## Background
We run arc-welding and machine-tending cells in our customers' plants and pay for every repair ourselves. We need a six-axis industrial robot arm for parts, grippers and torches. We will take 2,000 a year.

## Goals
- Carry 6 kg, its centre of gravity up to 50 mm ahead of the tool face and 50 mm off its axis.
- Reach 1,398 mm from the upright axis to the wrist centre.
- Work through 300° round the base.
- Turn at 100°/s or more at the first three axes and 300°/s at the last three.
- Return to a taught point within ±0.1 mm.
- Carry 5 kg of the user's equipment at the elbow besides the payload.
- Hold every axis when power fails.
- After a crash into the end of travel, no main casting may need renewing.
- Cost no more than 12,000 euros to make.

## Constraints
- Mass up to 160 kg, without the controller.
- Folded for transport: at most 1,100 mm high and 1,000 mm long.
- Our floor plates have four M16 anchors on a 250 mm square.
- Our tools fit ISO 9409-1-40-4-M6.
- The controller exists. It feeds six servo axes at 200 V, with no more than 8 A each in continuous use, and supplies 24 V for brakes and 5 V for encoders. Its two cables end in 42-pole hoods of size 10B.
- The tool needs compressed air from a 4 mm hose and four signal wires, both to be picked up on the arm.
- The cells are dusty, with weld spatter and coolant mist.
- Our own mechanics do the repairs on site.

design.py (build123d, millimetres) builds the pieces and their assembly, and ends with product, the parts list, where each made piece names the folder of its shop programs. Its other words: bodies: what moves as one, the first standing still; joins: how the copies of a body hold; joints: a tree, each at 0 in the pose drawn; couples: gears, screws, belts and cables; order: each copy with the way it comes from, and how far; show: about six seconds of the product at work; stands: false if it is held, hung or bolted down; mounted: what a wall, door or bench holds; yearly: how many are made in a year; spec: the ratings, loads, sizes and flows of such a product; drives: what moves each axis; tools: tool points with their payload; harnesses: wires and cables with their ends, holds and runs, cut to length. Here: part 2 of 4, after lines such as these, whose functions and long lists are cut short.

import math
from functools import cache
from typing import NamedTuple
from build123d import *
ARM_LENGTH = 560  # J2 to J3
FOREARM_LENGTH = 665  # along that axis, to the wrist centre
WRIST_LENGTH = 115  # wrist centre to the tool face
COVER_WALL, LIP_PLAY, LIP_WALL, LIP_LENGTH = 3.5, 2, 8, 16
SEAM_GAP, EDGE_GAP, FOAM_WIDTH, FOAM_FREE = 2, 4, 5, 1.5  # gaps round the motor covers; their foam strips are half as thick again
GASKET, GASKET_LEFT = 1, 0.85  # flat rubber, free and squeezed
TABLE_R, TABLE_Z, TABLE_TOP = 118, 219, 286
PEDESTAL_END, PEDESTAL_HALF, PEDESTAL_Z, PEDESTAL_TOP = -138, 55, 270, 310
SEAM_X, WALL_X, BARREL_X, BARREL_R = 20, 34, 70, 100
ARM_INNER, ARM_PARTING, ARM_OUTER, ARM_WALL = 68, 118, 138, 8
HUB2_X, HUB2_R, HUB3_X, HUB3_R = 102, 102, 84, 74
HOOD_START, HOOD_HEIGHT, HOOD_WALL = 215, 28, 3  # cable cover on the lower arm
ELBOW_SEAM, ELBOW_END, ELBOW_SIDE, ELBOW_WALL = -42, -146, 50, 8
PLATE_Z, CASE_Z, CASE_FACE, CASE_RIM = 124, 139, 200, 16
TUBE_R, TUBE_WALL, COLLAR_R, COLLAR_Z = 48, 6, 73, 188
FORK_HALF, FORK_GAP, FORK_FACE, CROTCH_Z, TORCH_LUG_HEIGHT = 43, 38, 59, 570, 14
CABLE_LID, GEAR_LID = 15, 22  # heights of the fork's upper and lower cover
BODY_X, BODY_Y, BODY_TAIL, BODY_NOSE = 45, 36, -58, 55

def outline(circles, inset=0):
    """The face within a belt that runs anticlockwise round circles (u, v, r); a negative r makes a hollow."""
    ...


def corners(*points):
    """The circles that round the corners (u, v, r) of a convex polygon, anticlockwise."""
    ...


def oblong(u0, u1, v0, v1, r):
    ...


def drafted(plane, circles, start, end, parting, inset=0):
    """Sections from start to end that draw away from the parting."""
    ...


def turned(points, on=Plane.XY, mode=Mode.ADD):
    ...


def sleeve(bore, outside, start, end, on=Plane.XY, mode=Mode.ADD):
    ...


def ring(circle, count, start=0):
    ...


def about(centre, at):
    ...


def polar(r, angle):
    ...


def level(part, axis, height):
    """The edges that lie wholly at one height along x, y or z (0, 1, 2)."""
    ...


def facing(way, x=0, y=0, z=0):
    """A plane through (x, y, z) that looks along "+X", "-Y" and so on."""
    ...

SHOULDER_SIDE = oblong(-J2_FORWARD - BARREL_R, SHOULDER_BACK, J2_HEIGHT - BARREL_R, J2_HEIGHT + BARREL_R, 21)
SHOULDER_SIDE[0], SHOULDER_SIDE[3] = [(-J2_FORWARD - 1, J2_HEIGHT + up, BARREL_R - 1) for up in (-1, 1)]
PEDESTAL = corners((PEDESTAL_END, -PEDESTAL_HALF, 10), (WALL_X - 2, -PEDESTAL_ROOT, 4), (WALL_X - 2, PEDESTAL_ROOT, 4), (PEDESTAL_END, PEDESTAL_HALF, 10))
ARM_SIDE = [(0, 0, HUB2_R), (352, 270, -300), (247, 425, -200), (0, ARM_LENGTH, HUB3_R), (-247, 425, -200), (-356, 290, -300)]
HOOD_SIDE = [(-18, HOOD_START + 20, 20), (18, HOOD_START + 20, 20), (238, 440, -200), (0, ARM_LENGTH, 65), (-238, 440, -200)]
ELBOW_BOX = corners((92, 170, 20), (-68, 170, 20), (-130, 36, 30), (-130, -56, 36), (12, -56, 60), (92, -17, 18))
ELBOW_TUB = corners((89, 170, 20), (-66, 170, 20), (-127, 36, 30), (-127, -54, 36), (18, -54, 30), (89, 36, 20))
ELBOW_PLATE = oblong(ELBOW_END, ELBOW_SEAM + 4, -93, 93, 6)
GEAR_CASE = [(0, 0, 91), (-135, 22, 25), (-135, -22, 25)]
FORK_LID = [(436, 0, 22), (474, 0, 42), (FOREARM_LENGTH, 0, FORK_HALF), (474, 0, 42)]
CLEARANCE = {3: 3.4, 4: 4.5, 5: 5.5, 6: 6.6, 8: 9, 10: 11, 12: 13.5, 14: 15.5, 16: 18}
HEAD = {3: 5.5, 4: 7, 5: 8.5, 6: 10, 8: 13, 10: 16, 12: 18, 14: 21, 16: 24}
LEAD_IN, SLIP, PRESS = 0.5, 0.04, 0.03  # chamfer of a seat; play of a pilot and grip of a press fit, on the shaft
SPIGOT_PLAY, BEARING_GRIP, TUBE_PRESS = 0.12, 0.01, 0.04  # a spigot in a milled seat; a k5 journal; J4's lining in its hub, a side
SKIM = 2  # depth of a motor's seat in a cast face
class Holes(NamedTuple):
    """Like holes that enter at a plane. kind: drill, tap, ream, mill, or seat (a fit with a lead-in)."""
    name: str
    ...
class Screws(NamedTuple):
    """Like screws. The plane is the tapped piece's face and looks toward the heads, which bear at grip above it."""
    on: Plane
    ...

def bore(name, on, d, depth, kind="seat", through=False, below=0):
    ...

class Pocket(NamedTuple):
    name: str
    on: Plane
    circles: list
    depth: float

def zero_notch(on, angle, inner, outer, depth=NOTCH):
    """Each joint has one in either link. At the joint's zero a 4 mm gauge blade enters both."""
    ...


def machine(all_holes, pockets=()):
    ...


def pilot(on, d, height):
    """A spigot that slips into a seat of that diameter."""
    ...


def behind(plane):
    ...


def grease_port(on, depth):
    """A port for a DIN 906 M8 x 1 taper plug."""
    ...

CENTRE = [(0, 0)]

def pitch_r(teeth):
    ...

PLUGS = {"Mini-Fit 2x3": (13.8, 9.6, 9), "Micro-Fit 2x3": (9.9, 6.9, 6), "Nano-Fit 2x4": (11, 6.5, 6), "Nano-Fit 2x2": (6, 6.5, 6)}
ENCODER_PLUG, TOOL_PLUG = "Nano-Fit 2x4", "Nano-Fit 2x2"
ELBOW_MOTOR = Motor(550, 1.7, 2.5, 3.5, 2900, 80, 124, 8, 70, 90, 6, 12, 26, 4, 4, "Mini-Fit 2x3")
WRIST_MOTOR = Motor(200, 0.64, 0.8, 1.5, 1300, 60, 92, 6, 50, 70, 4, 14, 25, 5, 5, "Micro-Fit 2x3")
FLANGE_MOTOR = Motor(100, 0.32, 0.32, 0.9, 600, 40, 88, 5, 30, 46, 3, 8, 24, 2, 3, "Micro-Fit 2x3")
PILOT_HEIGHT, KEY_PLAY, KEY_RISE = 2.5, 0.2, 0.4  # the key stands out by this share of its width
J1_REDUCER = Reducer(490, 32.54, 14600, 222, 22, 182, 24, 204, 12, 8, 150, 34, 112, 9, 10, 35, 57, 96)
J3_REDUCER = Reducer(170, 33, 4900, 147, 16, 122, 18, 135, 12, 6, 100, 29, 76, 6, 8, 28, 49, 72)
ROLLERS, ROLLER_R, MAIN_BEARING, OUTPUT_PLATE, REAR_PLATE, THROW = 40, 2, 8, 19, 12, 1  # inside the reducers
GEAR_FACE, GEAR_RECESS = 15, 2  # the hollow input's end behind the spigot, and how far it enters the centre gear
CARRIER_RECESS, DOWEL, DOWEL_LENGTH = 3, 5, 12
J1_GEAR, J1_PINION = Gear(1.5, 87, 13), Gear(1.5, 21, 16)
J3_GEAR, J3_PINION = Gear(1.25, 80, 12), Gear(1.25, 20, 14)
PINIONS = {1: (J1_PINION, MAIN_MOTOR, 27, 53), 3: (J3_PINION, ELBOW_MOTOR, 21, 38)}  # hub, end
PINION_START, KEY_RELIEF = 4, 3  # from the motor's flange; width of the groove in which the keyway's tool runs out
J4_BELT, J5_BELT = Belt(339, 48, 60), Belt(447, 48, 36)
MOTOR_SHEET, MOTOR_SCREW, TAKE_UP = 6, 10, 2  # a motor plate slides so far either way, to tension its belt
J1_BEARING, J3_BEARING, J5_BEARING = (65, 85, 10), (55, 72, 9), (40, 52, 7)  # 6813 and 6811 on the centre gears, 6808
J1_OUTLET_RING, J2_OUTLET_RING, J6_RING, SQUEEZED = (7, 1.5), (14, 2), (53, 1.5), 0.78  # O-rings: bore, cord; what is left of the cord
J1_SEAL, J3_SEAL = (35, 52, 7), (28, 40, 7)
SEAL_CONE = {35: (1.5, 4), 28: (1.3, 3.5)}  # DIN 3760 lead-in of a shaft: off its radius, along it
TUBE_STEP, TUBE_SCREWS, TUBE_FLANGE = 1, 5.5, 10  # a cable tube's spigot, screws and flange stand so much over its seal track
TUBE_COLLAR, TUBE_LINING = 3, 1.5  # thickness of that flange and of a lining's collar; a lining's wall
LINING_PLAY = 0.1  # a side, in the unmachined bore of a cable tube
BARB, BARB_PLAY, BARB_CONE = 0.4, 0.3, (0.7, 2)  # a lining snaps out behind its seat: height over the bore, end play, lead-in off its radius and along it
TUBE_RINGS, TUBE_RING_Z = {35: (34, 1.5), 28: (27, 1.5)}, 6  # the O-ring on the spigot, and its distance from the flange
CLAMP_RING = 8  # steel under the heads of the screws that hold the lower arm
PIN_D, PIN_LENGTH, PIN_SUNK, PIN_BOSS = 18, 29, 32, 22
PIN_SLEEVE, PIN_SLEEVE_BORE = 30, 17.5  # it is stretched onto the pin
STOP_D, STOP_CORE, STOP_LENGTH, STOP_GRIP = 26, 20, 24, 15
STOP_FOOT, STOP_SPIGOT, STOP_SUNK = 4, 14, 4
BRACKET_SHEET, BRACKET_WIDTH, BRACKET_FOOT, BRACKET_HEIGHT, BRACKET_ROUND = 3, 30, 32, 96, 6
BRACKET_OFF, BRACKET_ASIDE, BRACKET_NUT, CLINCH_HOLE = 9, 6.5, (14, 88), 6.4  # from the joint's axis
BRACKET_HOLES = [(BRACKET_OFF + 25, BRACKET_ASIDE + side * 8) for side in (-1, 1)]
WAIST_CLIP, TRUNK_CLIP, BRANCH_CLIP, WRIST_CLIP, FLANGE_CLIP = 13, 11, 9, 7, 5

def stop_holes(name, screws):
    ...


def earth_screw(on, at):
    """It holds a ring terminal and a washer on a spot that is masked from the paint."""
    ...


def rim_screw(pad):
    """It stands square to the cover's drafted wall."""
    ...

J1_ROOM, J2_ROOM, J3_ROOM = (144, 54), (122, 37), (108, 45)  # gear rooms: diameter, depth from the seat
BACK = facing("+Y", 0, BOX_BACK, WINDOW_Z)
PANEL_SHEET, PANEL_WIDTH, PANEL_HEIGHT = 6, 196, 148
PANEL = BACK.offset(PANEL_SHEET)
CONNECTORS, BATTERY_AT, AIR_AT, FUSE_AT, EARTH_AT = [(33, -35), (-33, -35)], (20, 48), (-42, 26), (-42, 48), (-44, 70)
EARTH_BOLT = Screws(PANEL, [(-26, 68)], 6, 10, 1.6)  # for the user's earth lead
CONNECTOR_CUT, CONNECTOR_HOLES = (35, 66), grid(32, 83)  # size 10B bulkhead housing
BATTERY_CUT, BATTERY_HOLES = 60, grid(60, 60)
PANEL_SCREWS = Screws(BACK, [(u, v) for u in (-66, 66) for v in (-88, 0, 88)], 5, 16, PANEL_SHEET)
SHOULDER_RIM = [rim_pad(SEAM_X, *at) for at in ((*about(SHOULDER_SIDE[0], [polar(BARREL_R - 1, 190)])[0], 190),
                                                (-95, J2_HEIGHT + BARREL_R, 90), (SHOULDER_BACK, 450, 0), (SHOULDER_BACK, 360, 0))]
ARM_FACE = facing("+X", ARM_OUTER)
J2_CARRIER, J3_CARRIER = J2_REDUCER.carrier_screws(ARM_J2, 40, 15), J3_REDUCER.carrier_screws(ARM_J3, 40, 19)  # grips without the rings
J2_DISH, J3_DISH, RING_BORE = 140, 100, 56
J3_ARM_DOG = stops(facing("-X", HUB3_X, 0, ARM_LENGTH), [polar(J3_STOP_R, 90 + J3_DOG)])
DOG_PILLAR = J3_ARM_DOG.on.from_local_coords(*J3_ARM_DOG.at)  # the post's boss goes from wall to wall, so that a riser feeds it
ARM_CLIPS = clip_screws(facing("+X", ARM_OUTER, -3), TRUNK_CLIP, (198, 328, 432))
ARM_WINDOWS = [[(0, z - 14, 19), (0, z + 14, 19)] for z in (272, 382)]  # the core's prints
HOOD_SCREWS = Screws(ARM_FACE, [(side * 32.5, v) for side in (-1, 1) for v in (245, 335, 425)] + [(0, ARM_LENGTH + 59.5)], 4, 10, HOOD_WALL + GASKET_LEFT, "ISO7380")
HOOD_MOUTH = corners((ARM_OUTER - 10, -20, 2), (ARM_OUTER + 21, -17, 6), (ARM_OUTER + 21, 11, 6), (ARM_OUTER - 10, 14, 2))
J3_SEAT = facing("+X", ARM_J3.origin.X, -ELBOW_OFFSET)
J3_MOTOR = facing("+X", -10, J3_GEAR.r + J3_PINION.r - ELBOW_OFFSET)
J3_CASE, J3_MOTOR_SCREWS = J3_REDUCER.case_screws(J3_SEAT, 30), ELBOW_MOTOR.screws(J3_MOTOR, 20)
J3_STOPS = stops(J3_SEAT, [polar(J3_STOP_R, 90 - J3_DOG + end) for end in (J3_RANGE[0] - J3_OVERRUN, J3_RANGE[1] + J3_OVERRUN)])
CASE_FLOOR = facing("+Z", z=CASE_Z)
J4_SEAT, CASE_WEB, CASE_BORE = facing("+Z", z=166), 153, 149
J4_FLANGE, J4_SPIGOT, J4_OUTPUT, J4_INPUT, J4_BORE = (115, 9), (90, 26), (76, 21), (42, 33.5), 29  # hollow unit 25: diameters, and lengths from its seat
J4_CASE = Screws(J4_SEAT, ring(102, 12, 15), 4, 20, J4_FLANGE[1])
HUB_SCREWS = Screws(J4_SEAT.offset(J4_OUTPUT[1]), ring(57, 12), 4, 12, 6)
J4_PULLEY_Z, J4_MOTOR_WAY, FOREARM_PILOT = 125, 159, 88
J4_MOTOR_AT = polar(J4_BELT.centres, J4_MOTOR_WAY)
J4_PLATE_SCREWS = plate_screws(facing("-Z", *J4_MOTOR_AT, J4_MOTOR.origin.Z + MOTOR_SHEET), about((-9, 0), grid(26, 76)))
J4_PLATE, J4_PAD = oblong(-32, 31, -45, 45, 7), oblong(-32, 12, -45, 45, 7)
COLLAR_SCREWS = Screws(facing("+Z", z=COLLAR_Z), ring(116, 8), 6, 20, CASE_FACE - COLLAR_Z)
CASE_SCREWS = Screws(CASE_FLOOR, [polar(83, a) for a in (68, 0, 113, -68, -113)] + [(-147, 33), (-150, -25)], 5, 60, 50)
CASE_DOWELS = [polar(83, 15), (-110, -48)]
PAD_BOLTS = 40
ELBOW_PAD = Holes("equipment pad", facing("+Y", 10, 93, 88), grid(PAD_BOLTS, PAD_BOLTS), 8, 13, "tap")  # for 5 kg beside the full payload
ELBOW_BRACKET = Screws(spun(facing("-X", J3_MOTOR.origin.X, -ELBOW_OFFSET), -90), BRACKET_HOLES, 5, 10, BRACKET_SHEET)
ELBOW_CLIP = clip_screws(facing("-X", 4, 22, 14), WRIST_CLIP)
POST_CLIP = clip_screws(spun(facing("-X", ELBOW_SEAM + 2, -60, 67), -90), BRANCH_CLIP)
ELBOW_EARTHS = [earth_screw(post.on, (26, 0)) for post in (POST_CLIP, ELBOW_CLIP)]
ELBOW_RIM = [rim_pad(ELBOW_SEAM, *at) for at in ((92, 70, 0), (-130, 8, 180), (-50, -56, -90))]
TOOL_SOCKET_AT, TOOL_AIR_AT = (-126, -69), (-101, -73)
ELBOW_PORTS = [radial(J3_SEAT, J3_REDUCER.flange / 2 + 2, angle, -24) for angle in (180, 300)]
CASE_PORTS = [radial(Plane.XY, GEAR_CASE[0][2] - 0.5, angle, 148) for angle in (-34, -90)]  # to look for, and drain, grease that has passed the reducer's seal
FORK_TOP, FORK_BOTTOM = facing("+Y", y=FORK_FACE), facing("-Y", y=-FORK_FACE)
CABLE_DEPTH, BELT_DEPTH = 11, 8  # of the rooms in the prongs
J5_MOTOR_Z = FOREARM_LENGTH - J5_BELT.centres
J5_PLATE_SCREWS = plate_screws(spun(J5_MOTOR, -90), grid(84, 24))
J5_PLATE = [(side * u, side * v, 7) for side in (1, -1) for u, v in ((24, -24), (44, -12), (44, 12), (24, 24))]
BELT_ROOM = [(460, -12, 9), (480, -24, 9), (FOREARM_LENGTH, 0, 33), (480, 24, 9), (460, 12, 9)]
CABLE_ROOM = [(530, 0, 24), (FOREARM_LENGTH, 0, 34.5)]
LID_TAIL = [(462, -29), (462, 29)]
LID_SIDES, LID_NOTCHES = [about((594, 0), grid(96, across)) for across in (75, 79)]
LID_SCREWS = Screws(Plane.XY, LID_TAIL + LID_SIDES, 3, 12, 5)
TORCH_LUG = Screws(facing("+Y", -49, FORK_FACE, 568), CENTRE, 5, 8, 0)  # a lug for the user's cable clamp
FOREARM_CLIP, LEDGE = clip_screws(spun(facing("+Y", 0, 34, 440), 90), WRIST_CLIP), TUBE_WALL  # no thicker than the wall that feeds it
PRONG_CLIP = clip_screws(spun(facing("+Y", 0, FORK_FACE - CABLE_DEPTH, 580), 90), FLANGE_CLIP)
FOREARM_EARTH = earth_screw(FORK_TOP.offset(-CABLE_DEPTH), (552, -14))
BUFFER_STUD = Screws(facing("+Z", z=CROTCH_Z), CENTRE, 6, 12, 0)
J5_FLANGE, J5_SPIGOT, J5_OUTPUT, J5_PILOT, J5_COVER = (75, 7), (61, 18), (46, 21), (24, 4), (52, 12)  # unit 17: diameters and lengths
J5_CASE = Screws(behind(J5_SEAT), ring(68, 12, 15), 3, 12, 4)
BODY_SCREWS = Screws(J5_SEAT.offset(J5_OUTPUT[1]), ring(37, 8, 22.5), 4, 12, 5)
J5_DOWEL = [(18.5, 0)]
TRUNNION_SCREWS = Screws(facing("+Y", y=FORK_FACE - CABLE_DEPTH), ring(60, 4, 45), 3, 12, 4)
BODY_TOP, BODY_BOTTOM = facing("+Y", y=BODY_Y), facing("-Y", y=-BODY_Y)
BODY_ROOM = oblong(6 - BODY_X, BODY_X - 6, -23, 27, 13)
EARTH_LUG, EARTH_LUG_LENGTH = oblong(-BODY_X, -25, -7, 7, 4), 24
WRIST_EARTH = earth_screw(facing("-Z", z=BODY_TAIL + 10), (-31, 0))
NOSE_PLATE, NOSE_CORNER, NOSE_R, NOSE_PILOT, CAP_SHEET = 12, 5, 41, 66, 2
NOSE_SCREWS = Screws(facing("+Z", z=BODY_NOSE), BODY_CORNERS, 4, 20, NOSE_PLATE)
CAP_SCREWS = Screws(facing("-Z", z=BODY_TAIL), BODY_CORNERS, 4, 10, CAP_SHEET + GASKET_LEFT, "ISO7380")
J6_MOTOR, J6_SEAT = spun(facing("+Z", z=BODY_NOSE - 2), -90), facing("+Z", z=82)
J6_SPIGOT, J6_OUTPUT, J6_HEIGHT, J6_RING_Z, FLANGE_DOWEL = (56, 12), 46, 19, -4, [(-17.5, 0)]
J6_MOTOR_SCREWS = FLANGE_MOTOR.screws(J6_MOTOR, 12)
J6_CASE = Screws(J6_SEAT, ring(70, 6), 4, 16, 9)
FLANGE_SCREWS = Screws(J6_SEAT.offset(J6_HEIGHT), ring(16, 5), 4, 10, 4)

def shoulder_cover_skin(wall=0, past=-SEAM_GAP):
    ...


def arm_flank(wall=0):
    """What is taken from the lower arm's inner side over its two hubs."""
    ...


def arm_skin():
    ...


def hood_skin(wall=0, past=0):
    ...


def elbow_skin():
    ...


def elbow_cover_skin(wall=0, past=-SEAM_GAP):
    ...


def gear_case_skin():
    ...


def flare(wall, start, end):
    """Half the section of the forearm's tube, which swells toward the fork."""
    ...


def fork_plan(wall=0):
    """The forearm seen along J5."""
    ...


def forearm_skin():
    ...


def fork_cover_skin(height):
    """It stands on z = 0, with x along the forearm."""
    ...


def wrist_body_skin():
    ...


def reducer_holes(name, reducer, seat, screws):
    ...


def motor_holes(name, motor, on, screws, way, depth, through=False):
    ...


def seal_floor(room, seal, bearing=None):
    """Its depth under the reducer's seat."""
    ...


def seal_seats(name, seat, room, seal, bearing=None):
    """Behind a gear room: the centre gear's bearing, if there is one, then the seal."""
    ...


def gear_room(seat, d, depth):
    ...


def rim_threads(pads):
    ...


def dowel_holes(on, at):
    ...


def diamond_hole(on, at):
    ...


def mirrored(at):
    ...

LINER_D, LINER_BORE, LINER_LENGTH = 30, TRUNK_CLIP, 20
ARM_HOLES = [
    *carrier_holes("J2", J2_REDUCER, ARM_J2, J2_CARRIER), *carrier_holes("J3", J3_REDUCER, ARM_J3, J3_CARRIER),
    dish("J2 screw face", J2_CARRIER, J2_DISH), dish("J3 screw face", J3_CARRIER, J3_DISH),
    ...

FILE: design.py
ARM_NOTCHES = [zero_notch(facing("-X", HUB2_X), 180, HUB2_R - 10, HUB2_R + 5, 6), zero_notch(facing("-X", HUB3_X, 0, ARM_LENGTH), 0, HUB3_R - 10, HUB3_R + 7, 6)]


@cache
def arm_room():
    with BuildPart() as room:
        extrude(Plane.YZ.offset(ARM_OUTER - ARM_WALL) * outline(ARM_SIDE, ARM_WALL), -70)
        extrude(arm_flank(ARM_WALL), 120, both=True, mode=Mode.SUBTRACT)
        extrude(Plane.XZ * outline(oblong(40, ARM_OUTER - ARM_WALL, HUB2_R + 10, ARM_LENGTH - HUB3_R + 10, 5)), 120, both=True, mode=Mode.INTERSECT)  # the hubs stay solid
        sleeve(0, 24, HUB3_X - ARM_OUTER, 0, J3_ARM_DOG.on.shift_origin(DOG_PILLAR), Mode.SUBTRACT)
        for window in ARM_WINDOWS:
            extrude(ARM_FACE.offset(4) * outline(window), -ARM_WALL - 6)
    return room.part


def make_lower_arm():
    with BuildPart() as arm:
        add(arm_skin())
        add(arm_room(), mode=Mode.SUBTRACT)
        machine(ARM_HOLES, ARM_NOTCHES)
    return arm.part


ELBOW_POCKETS = [Pocket("J3 motor seat", facing("-X", J3_MOTOR.origin.X - SKIM), corners((-116, -45, 12), (4, -45, 12), (4, 42, 12), (-116, 42, 28)), SKIM),
                 Pocket("belt window", CASE_FLOOR, [(0, 0, pitch_r(J4_BELT.driven) + 5), (*J4_MOTOR_AT, pitch_r(J4_BELT.driver) + 4)], CASE_Z - J4_PLATE_SCREWS.on.origin.Z + 3),
                 zero_notch(J3_SEAT, 270, J3_REDUCER.flange / 2 - 5, J3_REDUCER.flange / 2 + 6)]
ELBOW_HOLES = [
    *reducer_holes("J3", J3_REDUCER, J3_SEAT, J3_CASE), *seal_seats("J3", J3_SEAT, J3_ROOM, J3_SEAL, J3_BEARING),
    bore("cable tube way", J3_SEAT, J3_REDUCER.tube + 3, J3_SEAT.origin.X - J3_MOTOR.origin.X, "mill", True, seal_floor(J3_ROOM, J3_SEAL, J3_BEARING)),
    *motor_holes("J3", ELBOW_MOTOR, J3_MOTOR, J3_MOTOR_SCREWS, 31, 44), J4_PLATE_SCREWS.tapped("motor plate screws"),
    *[screw.tapped("earth screw") for screw in ELBOW_EARTHS], dowel_holes(CASE_FLOOR, CASE_DOWELS),
    CASE_SCREWS._replace(at=CASE_SCREWS.at[1:]).tapped("gear case screws", CASE_Z - PLATE_Z), CASE_SCREWS._replace(at=CASE_SCREWS.at[:1]).tapped("gear case screw by the pad"),
    Holes("tool socket and air outlet", CASE_FLOOR, [TOOL_SOCKET_AT, TOOL_AIR_AT], 12, CASE_Z - PLATE_Z, "tap", True, 1),
    *stop_holes("stop posts", J3_STOPS), ELBOW_PAD, ELBOW_BRACKET.tapped("cable bracket screws"), ELBOW_CLIP.tapped("inner clip screw"), POST_CLIP.tapped("outer clip screw"),
    *rim_threads(ELBOW_RIM), *[grease_port(port, 24) for port in ELBOW_PORTS]]


@cache
def elbow_room():
    with BuildPart() as room:
        extrude(Plane.YZ.offset(ELBOW_SIDE - ELBOW_WALL) * outline(ELBOW_TUB, ELBOW_WALL + 1), ELBOW_SEAM - ELBOW_SIDE + ELBOW_WALL - 1)
        fillet(level(room, 0, ELBOW_SIDE - ELBOW_WALL), 4)
        split(bisect_by=facing("-Z", z=PLATE_Z))
        extrude(Plane.YZ.offset(J3_MOTOR.origin.X - SKIM) * outline(oblong(-140, 9, -70, 50, 12)), 70, mode=Mode.SUBTRACT)  # J3 motor seat
        turned([(0, 0), (78, 0), (78, -27), (62, -54), (0, -54)], J3_SEAT, Mode.SUBTRACT)
        extrude(ELBOW_PAD.on * outline(oblong(-PAD_BOLTS / 2 - 8, PAD_BOLTS, -PAD_BOLTS / 2 - 8, PAD_BOLTS, 6)), -ELBOW_PAD.drilled - 6, mode=Mode.SUBTRACT)
        for u, v in J3_STOPS.at:
            sleeve(0, 24, -32, 0, J3_SEAT.shift_origin(J3_SEAT.from_local_coords((u, v))), Mode.SUBTRACT)
        for post in (ELBOW_CLIP.on, POST_CLIP.on):
            extrude(post * outline(oblong(-9, 34, -8, 8, 4)), post.origin.X - ELBOW_SIDE, mode=Mode.SUBTRACT)
        gear_room(J3_SEAT, *J3_ROOM)
    return room.part


def make_elbow_casing():
    with BuildPart() as casing:
        add(elbow_skin())
        add(elbow_room(), mode=Mode.SUBTRACT)
        machine(ELBOW_HOLES, ELBOW_POCKETS)
    return casing.part


CASE_FRONT = facing("+Z", z=CASE_FACE)
CASE_HOLES = [
    bore("hub room", CASE_FRONT, CASE_BORE, CASE_FACE - J4_SEAT.origin.Z, "mill"), bore("J4 reducer seat", J4_SEAT, J4_SPIGOT[0], J4_SEAT.origin.Z - CASE_WEB, through=True),
    J4_CASE.tapped("J4 reducer screws", J4_SEAT.origin.Z - CASE_WEB), *CASE_SCREWS.clear("screws", CASE_FACE - CASE_Z - CASE_SCREWS.grip),
    dowel_holes(behind(CASE_FLOOR), mirrored(CASE_DOWELS[:1])), diamond_hole(behind(CASE_FLOOR), mirrored(CASE_DOWELS[1:])), *[grease_port(port, CASE_RIM + 1) for port in CASE_PORTS]]
CASE_NOTCH = zero_notch(CASE_FRONT, -20, COLLAR_R - 3, GEAR_CASE[0][2] + 3)


@cache
def gear_case_room():
    with BuildPart() as room:
        loft(drafted(Plane.XY, GEAR_CASE, CASE_Z - 5, CASE_WEB, CASE_Z - 5, CASE_RIM), ruled=True)
        loft(drafted(Plane.XY, corners((-141, -26, 9), (-84, -46, 9), (-84, 46, 9), (-141, 26, 9)), CASE_WEB - 2, CASE_FACE - 7, CASE_WEB - 2), ruled=True)
        turned([(0, CASE_WEB - 2), (J4_SPIGOT[0] / 2 - 2.5, CASE_WEB - 2), (J4_SPIGOT[0] / 2 - 3, CASE_WEB + 18), (0, CASE_WEB + 18)])
    return room.part


def make_gear_case():
    with BuildPart() as case:
        add(gear_case_skin())
        add(gear_case_room(), mode=Mode.SUBTRACT)
        machine(CASE_HOLES, [CASE_NOTCH])
    return case.part


def in_fork(feature):
    """A hole or pocket that is given from the wrist centre, in the forearm's frame."""
    return feature._replace(on=Plane(Pos(0, 0, FOREARM_LENGTH) * feature.on.location))


PRONG = FORK_FACE - FORK_GAP
FOREARM_POCKETS = [Pocket("cable room", FORK_TOP, CABLE_ROOM, CABLE_DEPTH), Pocket("belt room", FORK_BOTTOM, BELT_ROOM, BELT_DEPTH)]
FOREARM_NOTCHES = [in_fork(zero_notch(FORK_TOP, 0, FORK_HALF - 2, FORK_HALF + 4, PRONG + 0.5)), zero_notch(behind(COLLAR_SCREWS.on), -70, COLLAR_R - 5, COLLAR_R + 4, COLLAR_SCREWS.grip + 0.5)]
FOREARM_HOLES = [
    bore("hub seat", behind(COLLAR_SCREWS.on), FOREARM_PILOT, 6), *COLLAR_SCREWS.clear("collar screws"), J5_PLATE_SCREWS.tapped("motor plate screws"), TORCH_LUG.tapped("torch lug"),
    FOREARM_CLIP.tapped("wrist harness clip", LEDGE), PRONG_CLIP.tapped("J6 lead clip", PRONG - CABLE_DEPTH), FOREARM_EARTH.tapped("earth screw"), BUFFER_STUD.tapped("buffer"),
    *[LID_SCREWS._replace(on=face).tapped("cover screws") for face in (FORK_TOP, FORK_BOTTOM)],
    *map(in_fork, (bore("J5 reducer room", FORK_BOTTOM, J5_FLANGE[0] + 1, BELT_DEPTH, "mill"), bore("J5 reducer seat", J5_CASE.on, J5_SPIGOT[0], PRONG - BELT_DEPTH, through=True),
                   bore("trunnion seat", TRUNNION_SCREWS.on, J5_BEARING[1], PRONG - CABLE_DEPTH, through=True),
                   J5_CASE.tapped("J5 reducer screws"), TRUNNION_SCREWS.tapped("trunnion screws", PRONG - CABLE_DEPTH)))]


@cache
def motor_well():
    """It goes through the fork; the J5 motor and the harness are reached from the cable side."""
    with BuildPart() as well:
        half = WRIST_MOTOR.square / 2 + 2
        extrude(Plane.ZX * outline(oblong(J5_MOTOR_Z - half - TAKE_UP, J5_MOTOR_Z + half + TAKE_UP, -half, half, 11)), FORK_FACE + 10, both=True)
        extrude(Plane.ZX.offset(-20) * outline([(448, 0, 21), (J5_MOTOR_Z - 22, 0, 26)]), FORK_FACE + 30)
        add(clip_ledge(), mode=Mode.SUBTRACT)
    return well.part


def clip_ledge():
    with BuildPart() as ledge:
        extrude(FOREARM_CLIP.on * outline(oblong(-7, FORK_HALF + 5, -8, 8, 4)), -LEDGE)
    return ledge.part


@cache
def forearm_room():
    with BuildPart() as room:
        revolve(flare(TUBE_WALL, COLLAR_Z - 20, 462), Axis.Z)
        extrude(fork_plan(TUBE_WALL), FORK_FACE - 12, both=True, mode=Mode.INTERSECT)
        extrude(Plane.YZ * outline(corners((-60, 390, 2), (-35, 440, 20), (-35, 480, 2), (-60, 480, 2))), 60, both=True, mode=Mode.SUBTRACT)  # floor of the belt room
        add(clip_ledge(), mode=Mode.SUBTRACT)
        add(motor_well())
    return room.part


def make_forearm():
    with BuildPart() as forearm:
        add(forearm_skin())
        add(forearm_room(), mode=Mode.SUBTRACT)
        machine(FOREARM_HOLES, FOREARM_POCKETS + FOREARM_NOTCHES)
    return forearm.part


def lid_holes(height):
    shanks, heads = LID_SCREWS.clear("screws", height - LID_SCREWS.grip)
    return [shanks, heads._replace(at=LID_TAIL), heads._replace(name="notches for the side screws", at=LID_NOTCHES, d=10)]


LID_FACE = facing("-Z")


@cache
def lid_room(height):
    """The cast hollow of a fork cover."""
    with BuildPart() as room:
        loft(drafted(Plane.XY, [(463, 0, 20), (494, 0, 30), (FOREARM_LENGTH, 0, 31), (494, 0, 30)], -5, height - 4.5, -5), ruled=True)
        fillet(level(room, 2, height - 4.5), 3)
    return room.part


def make_fork_cover(height):
    with BuildPart() as cover:
        add(fork_cover_skin(height))
        add(lid_room(height), mode=Mode.SUBTRACT)
        machine(lid_holes(height))
    return cover.part


def make_wrist_gear_cover():
    return make_fork_cover(GEAR_LID)


def make_wrist_cable_cover():
    return make_fork_cover(CABLE_LID)


BODY_FLOOR = BODY_SCREWS.on.offset(BODY_SCREWS.grip)  # its screws are driven through the bearing's seat
BODY_HOLES = [
    bore("nose seat", NOSE_SCREWS.on, NOSE_PILOT, 3), NOSE_SCREWS.tapped("nose screws"), CAP_SCREWS.tapped("cap screws"),
    bore("bearing seat", BODY_TOP, J5_BEARING[1], J5_BEARING[2] + 1), bore("screw face", BODY_TOP, J5_BEARING[1] - 5, BODY_Y - BODY_FLOOR.origin.Y, "mill", below=J5_BEARING[2] + 1),
    bore("reducer pilot", behind(BODY_SCREWS.on), J5_PILOT[0], BODY_SCREWS.grip, through=True), *BODY_SCREWS.clear("reducer screws"), Holes("dowel", BODY_FLOOR, J5_DOWEL, DOWEL, BODY_SCREWS.grip, "ream", True),
    bore("reducer recess", BODY_BOTTOM, J5_SPIGOT[0] + 2, BODY_Y + BODY_SCREWS.on.origin.Y, "mill"),
    Holes("earth face", CAP_SCREWS.on, WRIST_EARTH.at, 21, WRIST_EARTH.on.origin.Z - BODY_TAIL, "mill"), WRIST_EARTH.tapped("earth screw")]
BODY_NOTCH = zero_notch(BODY_TOP, 0, FORK_HALF - 2, FORK_HALF + 5, 2.5)


@cache
def wrist_body_room():
    with BuildPart() as room:
        extrude(outline(BODY_ROOM), 10 - BODY_TAIL, both=True)
        extrude(Plane.XY.offset(BODY_TAIL) * outline(EARTH_LUG), EARTH_LUG_LENGTH, both=True, mode=Mode.SUBTRACT)
    return room.part


def make_wrist_body():
    with BuildPart() as body:
        add(wrist_body_skin())
        add(wrist_body_room(), mode=Mode.SUBTRACT)
        machine(BODY_HOLES, [BODY_NOTCH])
    return body.part


NOSE_NOTCH, FLANGE_NOTCH = [zero_notch(on, -30, NOSE_R - 3, NOSE_R + 4) for on in (J6_SEAT, facing("+Z", z=WRIST_LENGTH - 6))]
NOSE_HOLES = [
    bore("J6 reducer seat", J6_SEAT, *J6_SPIGOT), J6_CASE.tapped("J6 reducer screws"), *NOSE_SCREWS.clear("nose screws"),
    bore("J6 motor pilot", behind(J6_MOTOR), FLANGE_MOTOR.pilot, J6_SEAT.origin.Z - J6_SPIGOT[1] - J6_MOTOR.origin.Z, through=True), J6_MOTOR_SCREWS.tapped("J6 motor screws")]


def make_wrist_nose():
    with BuildPart() as nose:
        with BuildSketch(Plane.XY.offset(BODY_NOSE)):
            RectangleRounded(2 * BODY_X, 2 * BODY_Y, NOSE_CORNER)
        extrude(amount=J6_SEAT.origin.Z - BODY_NOSE)
        sleeve(2 * NOSE_R, 4 * NOSE_R, BODY_NOSE + NOSE_PLATE, J6_SEAT.origin.Z, mode=Mode.SUBTRACT)
        pilot(behind(NOSE_SCREWS.on), NOSE_PILOT, BODY_NOSE - J6_MOTOR.origin.Z)
        machine(NOSE_HOLES, [NOSE_NOTCH])
    return nose.part


# ---------------------------------------------------------------- moulded covers
def rim_holes(pads):
    return [Holes("rim screw", s.on.offset(s.grip + 1), CENTRE, CLEARANCE[s.m], s.grip + 2, through=True) for s in map(rim_screw, pads)]


@cache
def shoulder_cover_notch():
    """The pedestal of the J1 motor passes the cover's floor here."""
    with BuildPart() as notch:
        extrude(Plane.XY.offset(PEDESTAL_TOP + 6) * outline(PEDESTAL, -EDGE_GAP), -40)
    return notch.part


def make_shoulder_cover():
    with BuildPart() as cover:
        add(shoulder_cover_skin())
        add(shoulder_cover_skin(COVER_WALL, 0), mode=Mode.SUBTRACT)
        add(shoulder_cover_notch(), mode=Mode.SUBTRACT)
        machine(rim_holes(SHOULDER_RIM))
    return cover.part


ELBOW_COVER_EDGE = Plane(Pos(ELBOW_END + 20, 0, PLATE_Z - EDGE_GAP) * Rot(0, 180.5, 0))


def make_elbow_cover():
    with BuildPart() as cover:
        add(elbow_cover_skin())
        add(elbow_cover_skin(COVER_WALL, 0), mode=Mode.SUBTRACT)
        split(bisect_by=ELBOW_COVER_EDGE)
        machine(rim_holes(ELBOW_RIM))
    return cover.part


@cache
def hood_mouth():
    """The harness enters the arm's cable cover here."""
    with BuildPart() as mouth:
        extrude(Plane.XY.offset(HOOD_START - 5) * outline(HOOD_MOUTH), 30)
    return mouth.part


def make_arm_cover():
    with BuildPart() as cover:
        add(hood_skin())
        add(hood_skin(HOOD_WALL, 2), mode=Mode.SUBTRACT)
        add(hood_mouth(), mode=Mode.SUBTRACT)
        machine(HOOD_SCREWS.clear("screws"))
    return cover.part


# ---------------------------------------------------------------- seals of the covers
# All are drawn free, so they stand into the covers by their squeeze
def seam_strip(circles, seam):
    extrude(Plane.YZ.offset(seam) * (outline(circles, 0.3) - outline(circles, 0.3 + FOAM_WIDTH)), -FOAM_FREE * SEAM_GAP)


def make_shoulder_seam_seal():
    with BuildPart() as strip:
        seam_strip(SHOULDER_SIDE, SEAM_X)
        extrude(Plane.XY.offset(PEDESTAL_Z) * outline(PEDESTAL), PEDESTAL_TOP - PEDESTAL_Z, mode=Mode.SUBTRACT)
    return strip.part


PEDESTAL_STRIP, PLATE_STRIP = 20, 9


def make_pedestal_seal():
    """Its ends are cut back under the lip."""
    with BuildPart() as strip:
        extrude(Plane.XY.offset(PEDESTAL_TOP) * (outline(PEDESTAL, -FOAM_FREE * EDGE_GAP) - outline(PEDESTAL)), -PEDESTAL_STRIP)
        split(bisect_by=facing("-X", SEAM_X - FOAM_FREE * SEAM_GAP))
        extrude(Plane.YZ.offset(SEAM_X) * outline(SHOULDER_SIDE, COVER_WALL + LIP_PLAY), -LIP_LENGTH, mode=Mode.SUBTRACT)
    return strip.part


def make_elbow_seam_seal():
    with BuildPart() as strip:
        seam_strip(ELBOW_BOX, ELBOW_SEAM)
        split(bisect_by=facing("-Z", z=PLATE_Z - FOAM_FREE * EDGE_GAP))
    return strip.part

def make_elbow_plate_seal():
    with BuildPart() as strip:
        add(elbow_cover_skin(0, 0))
        loft(drafted(Plane.YZ, ELBOW_BOX, ELBOW_END + PLATE_STRIP, ELBOW_SEAM, ELBOW_SEAM, PLATE_STRIP), ruled=True, mode=Mode.SUBTRACT)
        extrude(Plane.YZ.offset(ELBOW_SEAM) * outline(ELBOW_BOX, COVER_WALL + LIP_PLAY), -LIP_LENGTH, mode=Mode.SUBTRACT)
        extrude(Plane.XY.offset(PLATE_Z) * outline(ELBOW_PLATE, -5), -FOAM_FREE * EDGE_GAP, mode=Mode.INTERSECT)
    return strip.part


def make_gasket(outside, inside, screws):
    with BuildPart() as gasket:
        with BuildSketch():
            add(outside - inside)
            with Locations(*screws.at):
                Circle(CLEARANCE[screws.m] / 2, mode=Mode.SUBTRACT)
        extrude(amount=GASKET)
    return gasket.part


def make_arm_cover_gasket():
    return make_gasket(outline(HOOD_SIDE), outline(HOOD_SIDE, 11 + HOOD_WALL), HOOD_SCREWS)


def make_fork_gasket():
    return make_gasket(outline(FORK_LID), outline(BELT_ROOM, 0.5), LID_SCREWS)


def make_wrist_cap_gasket():
    return make_gasket(outline(oblong(-BODY_X, BODY_X, -BODY_Y, BODY_Y, 6)), outline(oblong(6 - BODY_X, BODY_X - 6, 9 - BODY_Y, BODY_Y - 9, 13)), CAP_SCREWS)


MOUTH_SEAL, MOUTH_SQUEEZE = 10, 2


def make_mouth_seal():
    """A foam saddle that closes the arm cover's mouth over the harness."""
    with BuildPart() as saddle:
        with BuildSketch():
            add(outline(HOOD_MOUTH, -MOUTH_SQUEEZE))
            with Locations((ARM_OUTER, ARM_CLIPS.on.origin.Y)):
                SlotCenterToCenter(2 * clip_height(TRUNK_CLIP), TRUNK_CLIP, mode=Mode.SUBTRACT)
            split(bisect_by=ARM_FACE.offset(GASKET_LEFT))
        extrude(amount=MOUTH_SEAL)
    return saddle.part


# ---------------------------------------------------------------- gears and shafts
def cut_teeth(gear, start):
    """Gaps at 20 degrees, with a tooth on +x; each flank is an arc through three points of its involute."""
    base, root = gear.r * math.cos(math.radians(20)), gear.r - 1.25 * gear.module
    unroll = lambda r: math.degrees(math.tan(math.acos(min(base / r, 1))) - math.acos(min(base / r, 1)))
    half = lambda r: 90 / gear.teeth + math.degrees(gear.backlash / 2 / gear.r) + unroll(r) - unroll(gear.r)
    low, high = max(base, root), gear.tip + 0.1
    edges = []
    for k in range(gear.teeth):
        spot = lambda r, side, on=0: polar(r, 360 * (k + on + 0.5) / gear.teeth + side * half(r))
        edges += [Edge.make_three_point_arc(*[spot(r, side) for r in (low, (low + high) / 2, high)]) for side in (-1, 1)]
        edges += [Edge.make_line(spot(root, side), spot(low, side)) for side in (-1, 1) if low > root]
        edges += [Edge.make_line(spot(root, -1), spot(root, 1)), Edge.make_line(spot(high, 1), spot(high, -1, 1))]
    gaps = Face(Wire.make_circle(high + 2), Wire.combine(edges))
    extrude(Pos(0, 0, start) * gaps, gear.width, dir=(0, 0, 1), clean=False, mode=Mode.SUBTRACT)


def keyway(motor, start, end, mode, play=0):
    with Locations((0, 0, start)):
        Box(motor.shaft / 2 + KEY_RISE * motor.key + play, motor.key, end - start, align=(Align.MIN, Align.CENTER, Align.MIN), mode=mode)


def pinion_section(axis):
    """Outside and inside (r, z) of a motor's pinion, from the motor's flange."""
    gear, motor, hub, end = PINIONS[axis]
    neck, teeth = min(hub / 2, gear.r - 1.4 * gear.module), end - gear.width
    waist = [(hub / 2, motor.reach + 3, LEAD_IN), (neck, motor.reach + 3)] if neck < hub / 2 else []
    outside = [(hub / 2, PINION_START, LEAD_IN), *waist, (neck, teeth), (gear.tip, teeth), (gear.tip, end, 0.3)]
    hole = CLEARANCE[motor.draw_m] / 2
    return outside, [(motor.shaft / 2, PINION_START, 0.3), (motor.shaft / 2, motor.reach), (hole, motor.reach), (hole, end)]


def lathe(outside, inside=None):
    turned(outside + (inside or [(0, outside[0][1]), (0, outside[-1][1])])[::-1])


def key_end(motor):
    return PINION_START + motor.shaft + 2


def key_relief(motor):
    """Diameter, start and end of the groove behind a pinion's keyway."""
    return motor.shaft + 2 * KEY_RISE * motor.key + 1.2, key_end(motor) + 1, key_end(motor) + 1 + KEY_RELIEF


def make_pinion(axis):
    gear, motor, _, end = PINIONS[axis]
    with BuildPart() as pinion:
        lathe(*pinion_section(axis))
        sleeve(0, *key_relief(motor), mode=Mode.SUBTRACT)
        keyway(motor, PINION_START, key_end(motor) + 2, Mode.SUBTRACT, KEY_PLAY)
        cut_teeth(gear, end - gear.width)
    return pinion.part


def make_j1_pinion():
    return make_pinion(1)


def make_j3_pinion():
    return make_pinion(3)


def rim(gear, start=0):
    return [(gear.tip, start, 0.3), (gear.tip, start + gear.width, 0.3)]


def gear_shoulder(reducer, room):
    """Height of the bearing's shoulder on a centre gear."""
    return room[1] - reducer.spigot - GEAR_FACE + GEAR_RECESS


def centre_gear_section(gear, reducer, room, bearing):
    """Its hub runs in a bearing in the casting, so that the teeth lie between that and the reducer's own."""
    hole, journal, shoulder, clear = reducer.tube / 2 + 1, (bearing[0] + BEARING_GRIP) / 2, gear_shoulder(reducer, room), reducer.sun / 2 + 0.3
    return ([*rim(gear), (journal + 2.5, gear.width), (journal + 2.5, shoulder), (journal, shoulder), (journal, shoulder + bearing[2], LEAD_IN)],
            [(reducer.sun / 2, 0, LEAD_IN), (reducer.sun / 2, GEAR_RECESS), (hole, GEAR_RECESS), (hole, gear.width), (clear, gear.width), (clear, shoulder + bearing[2])])


def centre_gear_holes(gear, reducer):
    screws = reducer.gear_screws(Plane.XY)._replace(on=Plane.XY.offset(GEAR_RECESS))
    return screws.clear("screws", gear.width - GEAR_RECESS - screws.grip)


def make_centre_gear(gear, reducer, room, bearing):
    with BuildPart() as wheel:
        lathe(*centre_gear_section(gear, reducer, room, bearing))
        machine(centre_gear_holes(gear, reducer))
        cut_teeth(gear, 0)
    return wheel.part


def make_j1_centre_gear():
    return make_centre_gear(J1_GEAR, J1_REDUCER, J1_ROOM, J1_BEARING)


def make_j3_centre_gear():
    return make_centre_gear(J3_GEAR, J3_REDUCER, J3_ROOM, J3_BEARING)


HUB_R, HUB_BACK, HUB_NOSE, J4_TUBE = 65, COLLAR_Z - 8, COLLAR_Z + 17, J4_BORE - 2
HUB_SEAT, HUB_FACE = HUB_SCREWS.on.origin.Z, HUB_SCREWS.on.origin.Z + HUB_SCREWS.grip
HUB_SECTION = ([(HUB_R, HUB_BACK, LEAD_IN), (HUB_R, COLLAR_Z, LEAD_IN), ((FOREARM_PILOT - SLIP) / 2, COLLAR_Z), ((FOREARM_PILOT - SLIP) / 2, HUB_FACE, LEAD_IN), (19, HUB_FACE), (19, HUB_NOSE, LEAD_IN)],
               [(J4_OUTPUT[0] / 2, HUB_BACK, LEAD_IN), (J4_OUTPUT[0] / 2, HUB_SEAT), (J4_TUBE / 2, HUB_SEAT), (J4_TUBE / 2, HUB_NOSE, LEAD_IN)])
HUB_HOLES = [*HUB_SCREWS.clear("reducer screws"), COLLAR_SCREWS.tapped("collar screws", COLLAR_Z - HUB_BACK)]


def make_j4_hub():
    with BuildPart() as hub:
        lathe(*HUB_SECTION)
        machine(HUB_HOLES)
    return hub.part


def tube_section(inside, outside, length):
    return [(outside / 2, 0, LEAD_IN), (outside / 2, length, LEAD_IN)], [(inside / 2, 0, LEAD_IN), (inside / 2, length, LEAD_IN)]


def cable_tube_section(d, inside, length):
    """From the carrier's face: a screwed flange, a spigot that slips in and carries an O-ring, and a thinner seal track that ends in a cone."""
    track, seat, (off, along), (_, cord) = d / 2, (d - SLIP) / 2 + TUBE_STEP, SEAL_CONE[d], TUBE_RINGS[d]
    root, near, far = track + TUBE_STEP - SQUEEZED * cord, TUBE_RING_Z - 0.7 * cord, TUBE_RING_Z + 0.7 * cord
    return ([(track + TUBE_FLANGE, -TUBE_COLLAR, LEAD_IN), (track + TUBE_FLANGE, 0, 0.3), (seat, 0), (seat, near), (root, near), (root, far), (seat, far), (seat, OUTPUT_PLATE, LEAD_IN),
             (track, OUTPUT_PLATE), (track, length - along), (track - off, length)],
            [(inside / 2, -TUBE_COLLAR, LEAD_IN), (inside / 2, length, 0.2)])


def lining_section(d, wall, grip, seat, length=None):
    """A plastic tube for the harness to twist in, from under its collar. Behind its seat it has a barb; with a length, a thinner tail runs on."""
    r, barb, tip, (off, along) = d / 2 + grip, d / 2 + BARB, seat + TUBE_COLLAR, BARB_CONE
    tail = [(barb - off, length, 0.4)] if length else []
    return ([(d / 2 + 4, -TUBE_COLLAR, LEAD_IN), (d / 2 + 4, 0), (r, 0), (r, seat + BARB_PLAY), (barb, seat + BARB_PLAY), (barb, tip - along), (barb - off, tip), *tail],
            [(d / 2 - wall, -TUBE_COLLAR, 2), (d / 2 - wall, length or tip, 0.7)])


J1_TUBE = (J1_REDUCER.tube, 30, PEDESTAL_TOP - 3 - TABLE_Z + J1_REDUCER.height)  # seal track, bore, length
J3_TUBE = (J3_REDUCER.tube, 24, J3_SEAT.origin.X + J3_REDUCER.height - J3_MOTOR.origin.X - 3)
J1_TUBE_SECTION, J3_TUBE_SECTION = cable_tube_section(*J1_TUBE), cable_tube_section(*J3_TUBE)
J1_LINING_SECTION, J3_LINING_SECTION = [lining_section(inside, TUBE_LINING, -LINING_PLAY, length + TUBE_COLLAR) for _, inside, length in (J1_TUBE, J3_TUBE)]
J4_LINING_SECTION = lining_section(J4_TUBE, 2.5, TUBE_PRESS, HUB_NOSE - HUB_SEAT, HUB_NOSE - J4_PULLEY_Z + 5)  # it stands clear of the reducer's input shaft
PIN_SECTION = ([((PIN_D + PRESS) / 2, -PIN_SUNK, 1), ((PIN_D + PRESS) / 2, PIN_LENGTH, 1)], None)
PIN_THREAD = Holes("puller", Plane.XY.offset(PIN_LENGTH), CENTRE, 6, 9, "tap")
POST_SECTION = ([((STOP_SPIGOT - SPIGOT_PLAY) / 2, -STOP_SUNK, LEAD_IN), ((STOP_SPIGOT - SPIGOT_PLAY) / 2, 0), (STOP_D / 2, 0, 0.3), (STOP_D / 2, STOP_FOOT, 0.3),
                 (STOP_CORE / 2, STOP_FOOT), (STOP_CORE / 2, STOP_LENGTH, LEAD_IN)], [(4.5, -STOP_SUNK), (4.5, STOP_GRIP), (7, STOP_GRIP), (7, STOP_LENGTH)])
SLEEVE_LENGTH, PIN_SLEEVE_LENGTH = STOP_LENGTH - STOP_FOOT - 1, PIN_LENGTH - 1


def make_bush(section):
    with BuildPart() as bush:
        lathe(*section)
    return bush.part


def cable_tube_holes(reducer):
    return reducer.tube_screws(facing("-Z")).clear("screws")


def make_cable_tube(section, reducer):
    with BuildPart() as tube:
        lathe(*section)
        machine(cable_tube_holes(reducer))
    return tube.part


def make_j1_cable_tube():
    return make_cable_tube(J1_TUBE_SECTION, J1_REDUCER)


def make_j3_cable_tube():
    return make_cable_tube(J3_TUBE_SECTION, J3_REDUCER)


def make_j1_lining():
    return make_bush(J1_LINING_SECTION)


def make_j3_lining():
    return make_bush(J3_LINING_SECTION)


def make_j4_lining():
    return make_bush(J4_LINING_SECTION)


def make_stop_pin():
    with BuildPart() as pin:
        lathe(*PIN_SECTION)
        machine([PIN_THREAD])
    return pin.part


def make_pin_sleeve():
    with BuildPart() as buffer:
        sleeve(PIN_SLEEVE_BORE, PIN_SLEEVE, 0, PIN_SLEEVE_LENGTH)
    return buffer.part


def make_stop_post():
    return make_bush(POST_SECTION)


def make_stop_sleeve():
    with BuildPart() as buffer:
        sleeve(STOP_CORE, STOP_D, 0, SLEEVE_LENGTH)
    return buffer.part


def make_cable_liner():
    """It closes the shoulder's wall round the harness; the slit by which it goes on isn't drawn."""
    with BuildPart() as liner:
        sleeve(LINER_BORE, LINER_D, -LINER_LENGTH / 2, LINER_LENGTH / 2)
    return liner.part


# The trunnion is fast in the cable prong. Its bearing floats in the wrist body, which the J5 reducer locates
TRUNNION_FOOT, TRUNNION_TOP, J5_JOURNAL = BODY_Y - 0.5 - J5_BEARING[2], FORK_FACE - CABLE_DEPTH + TRUNNION_SCREWS.grip, J5_BEARING[0] + BEARING_GRIP
TRUNNION_R, TRUNNION_BORE, TRUNNION_PILOT, TRUNNION_COLLAR = 33.5, 32, J5_BEARING[1] - SLIP, 43.4
TRUNNION_SECTION = ([(J5_JOURNAL / 2, TRUNNION_FOOT, LEAD_IN), (J5_JOURNAL / 2, BODY_Y - 0.5), (TRUNNION_COLLAR / 2, BODY_Y - 0.5), (TRUNNION_COLLAR / 2, BODY_Y + 0.5), (TRUNNION_PILOT / 2, BODY_Y + 0.5, LEAD_IN),
                     (TRUNNION_PILOT / 2, FORK_FACE - CABLE_DEPTH), (TRUNNION_R, FORK_FACE - CABLE_DEPTH, 0.3), (TRUNNION_R, TRUNNION_TOP, LEAD_IN)],
                    [(TRUNNION_BORE / 2, TRUNNION_FOOT, 2.5), (TRUNNION_BORE / 2, TRUNNION_TOP, 4)])
TRUNNION_HOLES = TRUNNION_SCREWS._replace(on=Plane.XY.offset(FORK_FACE - CABLE_DEPTH)).clear("screws")


def make_j5_trunnion():
    with BuildPart() as trunnion:
        lathe(*TRUNNION_SECTION)
        machine(TRUNNION_HOLES)
    return trunnion.part


# The tool face is ISO 9409-1-40-4-M6
TOOL_FACE, TOOL_RIM, TOOL_RECESS, TOOL_CIRCLE = facing("+Z", z=WRIST_LENGTH), 50, 25, 40
FLANGE_SEAT, FLANGE_SKIRT = FLANGE_SCREWS.on.origin.Z, J6_SEAT.origin.Z + J6_CASE.grip + 1.5
FLANGE_SECTION = ([(NOSE_R, FLANGE_SKIRT, 0.4), (NOSE_R, WRIST_LENGTH - 6, 1), (TOOL_RIM / 2, WRIST_LENGTH - 6), (TOOL_RIM / 2, WRIST_LENGTH, LEAD_IN)],
                  [(NOSE_R - 1.8, FLANGE_SKIRT, 0.3), (NOSE_R - 1.8, FLANGE_SEAT - 2), (J6_OUTPUT / 2, FLANGE_SEAT - 2, LEAD_IN), (J6_OUTPUT / 2, FLANGE_SEAT), (3, FLANGE_SEAT), (3, FLANGE_SEAT + FLANGE_SCREWS.grip),
                   (TOOL_RECESS / 2, FLANGE_SEAT + FLANGE_SCREWS.grip), (TOOL_RECESS / 2, WRIST_LENGTH, LEAD_IN)])
FLANGE_HOLES = [*FLANGE_SCREWS.clear("screws"), dowel_holes(behind(FLANGE_SCREWS.on), FLANGE_DOWEL),
                Holes("tool screws", TOOL_FACE, ring(TOOL_CIRCLE, 4, 45), 6, 8, "tap"), Holes("tool dowel", TOOL_FACE, [(TOOL_CIRCLE / 2, 0)], 6, 7, "ream")]


def make_tool_flange():
    with BuildPart() as flange:
        lathe(*FLANGE_SECTION)
        machine(FLANGE_HOLES, [FLANGE_NOTCH])
    return flange.part


# ---------------------------------------------------------------- sheet pieces
CONNECTOR_SCREWS = Screws(PANEL, [at for centre in CONNECTORS for at in about(centre, CONNECTOR_HOLES)], 4, 10, 4)
BATTERY_SCREWS = Screws(PANEL, about(BATTERY_AT, BATTERY_HOLES), 4, 10, 4)
PANEL_EARTH = earth_screw(behind(BACK), *mirrored([EARTH_AT]))
PANEL_FACE = Plane.XY.offset(PANEL_SHEET)
PANEL_HOLES = [Holes("connector and battery box screws", PANEL_FACE, CONNECTOR_SCREWS.at + BATTERY_SCREWS.at, 4, PANEL_SHEET, "tap", True),
               Holes("earth screw", PANEL_FACE, [EARTH_AT], 5, PANEL_SHEET, "tap", True), EARTH_BOLT._replace(on=PANEL_FACE).tapped("earth bolt", PANEL_SHEET),
               Holes("air inlet and fuse holder", PANEL_FACE, [AIR_AT, FUSE_AT], 12, PANEL_SHEET, "tap", True, 1)]


def panel_flat():
    with BuildSketch() as flat:
        RectangleRounded(PANEL_HEIGHT, PANEL_WIDTH, 6)
        with Locations(*CONNECTORS):
            RectangleRounded(*CONNECTOR_CUT, 3, mode=Mode.SUBTRACT)
        with Locations(BATTERY_AT):
            RectangleRounded(BATTERY_CUT, BATTERY_CUT, 16, mode=Mode.SUBTRACT)
        with Locations(*PANEL_SCREWS.at):
            Circle(CLEARANCE[PANEL_SCREWS.m] / 2, mode=Mode.SUBTRACT)
    return flat.sketch


def make_connector_plate():
    with BuildPart() as plate:
        extrude(panel_flat(), PANEL_SHEET)
        machine(PANEL_HOLES)
    return plate.part


def make_clamp_ring(screws, dish_d):
    """It spreads the preload of class 12.9 screws, so that the aluminium bears about 110 MPa."""
    with BuildPart() as clamp:
        with BuildSketch():
            Circle(dish_d / 2 - 1)
            Circle(RING_BORE / 2, mode=Mode.SUBTRACT)
            with Locations(*screws.at):
                Circle(CLEARANCE[screws.m] / 2, mode=Mode.SUBTRACT)
        extrude(amount=CLAMP_RING)
    return clamp.part


def make_j2_clamp_ring():
    return make_clamp_ring(J2_CARRIER, J2_DISH)


def make_j3_clamp_ring():
    return make_clamp_ring(J3_CARRIER, J3_DISH)


PLATE_THREADS = WRIST_MOTOR.screws(Plane.XY, MOTOR_SCREW).tapped("motor screws", MOTOR_SHEET)


def motor_plate_flat(circles, screws):
    with BuildSketch() as flat:
        add(outline(circles))
        Circle(WRIST_MOTOR.pilot / 2 + 0.15, mode=Mode.SUBTRACT)
        with Locations(*screws.at):
            SlotCenterToCenter(2 * TAKE_UP, CLEARANCE[screws.m], mode=Mode.SUBTRACT)
    return flat.sketch


def make_motor_plate(circles, screws):
    with BuildPart() as plate:
        extrude(motor_plate_flat(circles, screws), MOTOR_SHEET)
        machine([PLATE_THREADS])
    return plate.part


def make_j4_motor_plate():
    return make_motor_plate(J4_PLATE, J4_PLATE_SCREWS)


def make_j5_motor_plate():
    return make_motor_plate(J5_PLATE, J5_PLATE_SCREWS)


def make_wrist_cap():
    with BuildPart() as cap:
        with BuildSketch():
            RectangleRounded(2 * BODY_X, 2 * BODY_Y, 6)
            with Locations(*CAP_SCREWS.at):
                Circle(CLEARANCE[CAP_SCREWS.m] / 2, mode=Mode.SUBTRACT)
        extrude(amount=CAP_SHEET)
    return cap.part


def make_cable_bracket():
    """The cable runs along z; the foot lies on z = 0."""
    with BuildPart() as bracket:
        with BuildSketch(Plane.XZ.offset(-BRACKET_ASIDE)) as side:
            t, x = BRACKET_SHEET, BRACKET_OFF
            Polygon((x, 0), (x + BRACKET_FOOT, 0), (x + BRACKET_FOOT, t), (x + t, t), (x + t, BRACKET_HEIGHT), (x, BRACKET_HEIGHT), align=None)
            fillet(side.vertices().sort_by_distance((x + t, t, 0))[0], t)
            fillet(side.vertices().sort_by_distance((x, 0, 0))[0], 2 * t)
        extrude(amount=BRACKET_WIDTH / 2, both=True)
        machine([Holes("nut", facing("+X", x + t), [BRACKET_NUT], CLINCH_HOLE, t, through=True)])
        fillet(bracket.edges().filter_by(Axis.Z).group_by(Axis.X)[-1], BRACKET_ROUND)
        with Locations(*BRACKET_HOLES):
            Hole(CLEARANCE[5] / 2)
    return bracket.part


# ---------------------------------------------------------------- bought units
STATOR_END, BRAKE_END, DRAW_DEPTH = 0.62, 0.8, 12
MOTOR_CORD, REDUCER_CORD = 1.5, 2  # O-rings


def make_motor_stator(motor):
    side, end, journal = motor.square, -STATOR_END * motor.length, motor.shaft / 2 + 1
    with BuildPart() as stator:
        with BuildSketch():
            Rectangle(side, side)
            Circle(motor.circle / 2 + motor.m, mode=Mode.INTERSECT)
        extrude(amount=-motor.flange)
        with BuildSketch():
            Rectangle(side, side)
            Rectangle(*[motor.circle - HEAD[motor.m] - 2] * 2, rotation=45, mode=Mode.INTERSECT)
        extrude(amount=end)
        pilot(Plane.XY, motor.pilot, PILOT_HEIGHT)
        wide, high, deep = PLUGS[motor.plug]
        with Locations((0, side / 2 - 3, motor.socket(1).Z)):
            Box(2 * motor.socket(1).X + wide + 3, high + 6, deep + 6, align=(Align.CENTER, Align.MIN, Align.MIN))
        for way, plug in ((-1, motor.plug), (1, ENCODER_PLUG)):
            with Locations(motor.socket(way)):
                Box(*[size + 0.3 for size in PLUGS[plug]], align=(Align.CENTER, Align.CENTER, Align.MIN), mode=Mode.SUBTRACT)
        turned([(0, 5), (journal + 0.3, 5), (journal + 0.3, -2), (2 * journal, -2), (2 * journal, -2 - journal), (0.27 * side, -2 - journal), (0.27 * side, end), (0, end)], mode=Mode.SUBTRACT)
        sleeve(motor.pilot + 1.8, motor.pilot + 5.8, -SQUEEZED * MOTOR_CORD, 0, mode=Mode.SUBTRACT)
        machine(motor.screws(Plane.XY, 0).clear("screws"))
    return stator.part


def make_motor_rotor(motor):
    end, journal, magnets = -STATOR_END * motor.length, motor.shaft / 2 + 1, 0.27 * motor.square - 0.5
    disc, tail = end - journal - 3, -BRAKE_END * motor.length - 4
    with BuildPart() as rotor:
        lathe([(0.22 * motor.square, tail - 1.5), (0.22 * motor.square, tail), (journal, tail),  # code disc
               (journal, disc - 3), (0.36 * motor.square, disc - 3), (0.36 * motor.square, disc), (journal, disc),  # brake disc
               (journal, end + 4), (magnets, end + 4), (magnets, -journal - 8), (journal, -journal - 8),
               (journal, PINION_START - 1), (motor.shaft / 2 - 0.01, PINION_START - 1), (motor.shaft / 2 - 0.01, motor.reach, LEAD_IN)])
        keyway(motor, PINION_START + 1, key_end(motor), Mode.ADD)
        sleeve(0, motor.draw_m, motor.reach - DRAW_DEPTH, motor.reach, mode=Mode.SUBTRACT)
    return rotor.part


def make_motor_bearing(motor):
    journal = motor.shaft / 2 + 1
    return make_bush(tube_section(2 * journal + SLIP, 4 * journal, journal))


def make_motor_brake(motor):
    start, end, journal, r = -STATOR_END * motor.length, -BRAKE_END * motor.length, motor.shaft / 2 + 1, 0.47 * motor.square
    disc = start - journal - 3
    with BuildPart() as brake:
        lathe([(r, end, 1), (r, start)], [(journal + 1, end), (journal + 1, disc - 3.3), (0.38 * motor.square, disc - 3.3), (0.38 * motor.square, disc + 0.3),
                                         (journal + 1, disc + 0.3), (journal + 1, start - journal), (2 * journal, start - journal), (2 * journal, start)])
    return brake.part


def make_motor_encoder(motor):
    start, r = -BRAKE_END * motor.length, 0.42 * motor.square
    with BuildPart() as cap:
        lathe([(r - 1, -motor.length, 0.04 * motor.square), (r, start)], [(0, -motor.length), (0, 3 - motor.length), (r - 5, 3 - motor.length), (r - 5, start - 9.6), (r - 3, start - 9.6), (r - 3, start)])
    return cap.part


def make_motor_encoder_board(motor):
    start = -BRAKE_END * motor.length
    with BuildPart() as board:
        sleeve(0, 0.84 * motor.square - 6, start - 9.6, start - 8)
        with Locations((0.16 * motor.square, 0, start - 7.3)):  # read head
            Box(6, 6, 1.4)
    return board.part


def disc_width(reducer):
    return (reducer.height - OUTPUT_PLATE + reducer.spigot - REAR_PLATE) / 2


def make_reducer_case(reducer):
    r, back, front = (reducer.body - SPIGOT_PLAY) / 2, -reducer.spigot, reducer.height - CARRIER_RECESS - 1.5
    seat, ring_r, plate = reducer.body / 2 - 4, reducer.body / 2 - 7, reducer.height - OUTPUT_PLATE
    with BuildPart() as case:
        lathe([(r, back, 1), (r, 0), (reducer.flange / 2, 0, 1), (reducer.flange / 2, reducer.thick, 0.5), (r, reducer.thick), (r, front, 0.5)],
              [(seat, back), (seat, back + REAR_PLATE - 1), (ring_r, back + REAR_PLATE - 1), (ring_r, plate + 1), (seat, plate + 1), (seat, plate + MAIN_BEARING + 1.5),
               (reducer.carrier / 2 + 0.3, plate + MAIN_BEARING + 1.5), (reducer.carrier / 2 + 0.3, front)])
        with BuildSketch(Plane.XY.offset(back + REAR_PLATE)):
            with PolarLocations(ring_r, ROLLERS):
                Circle(ROLLER_R)
        extrude(amount=2 * disc_width(reducer))
        sleeve(reducer.body - 1.6 * REDUCER_CORD, reducer.body + 2, -6.4, -3.6, mode=Mode.SUBTRACT)
        machine(reducer.case_screws(Plane.XY, 0).clear("screws"))
    return case.part


def carrier_threads(reducer):
    """For the link and, in a hollow reducer, for the cable tube."""
    face = Plane.XY.offset(reducer.height)
    output = Holes("output", face, ring(reducer.out_circle, reducer.out_count), reducer.out_m, OUTPUT_PLATE - 1, "tap", True)
    return [output] + [reducer.tube_screws(face).tapped("cable tube")] * bool(reducer.tube)
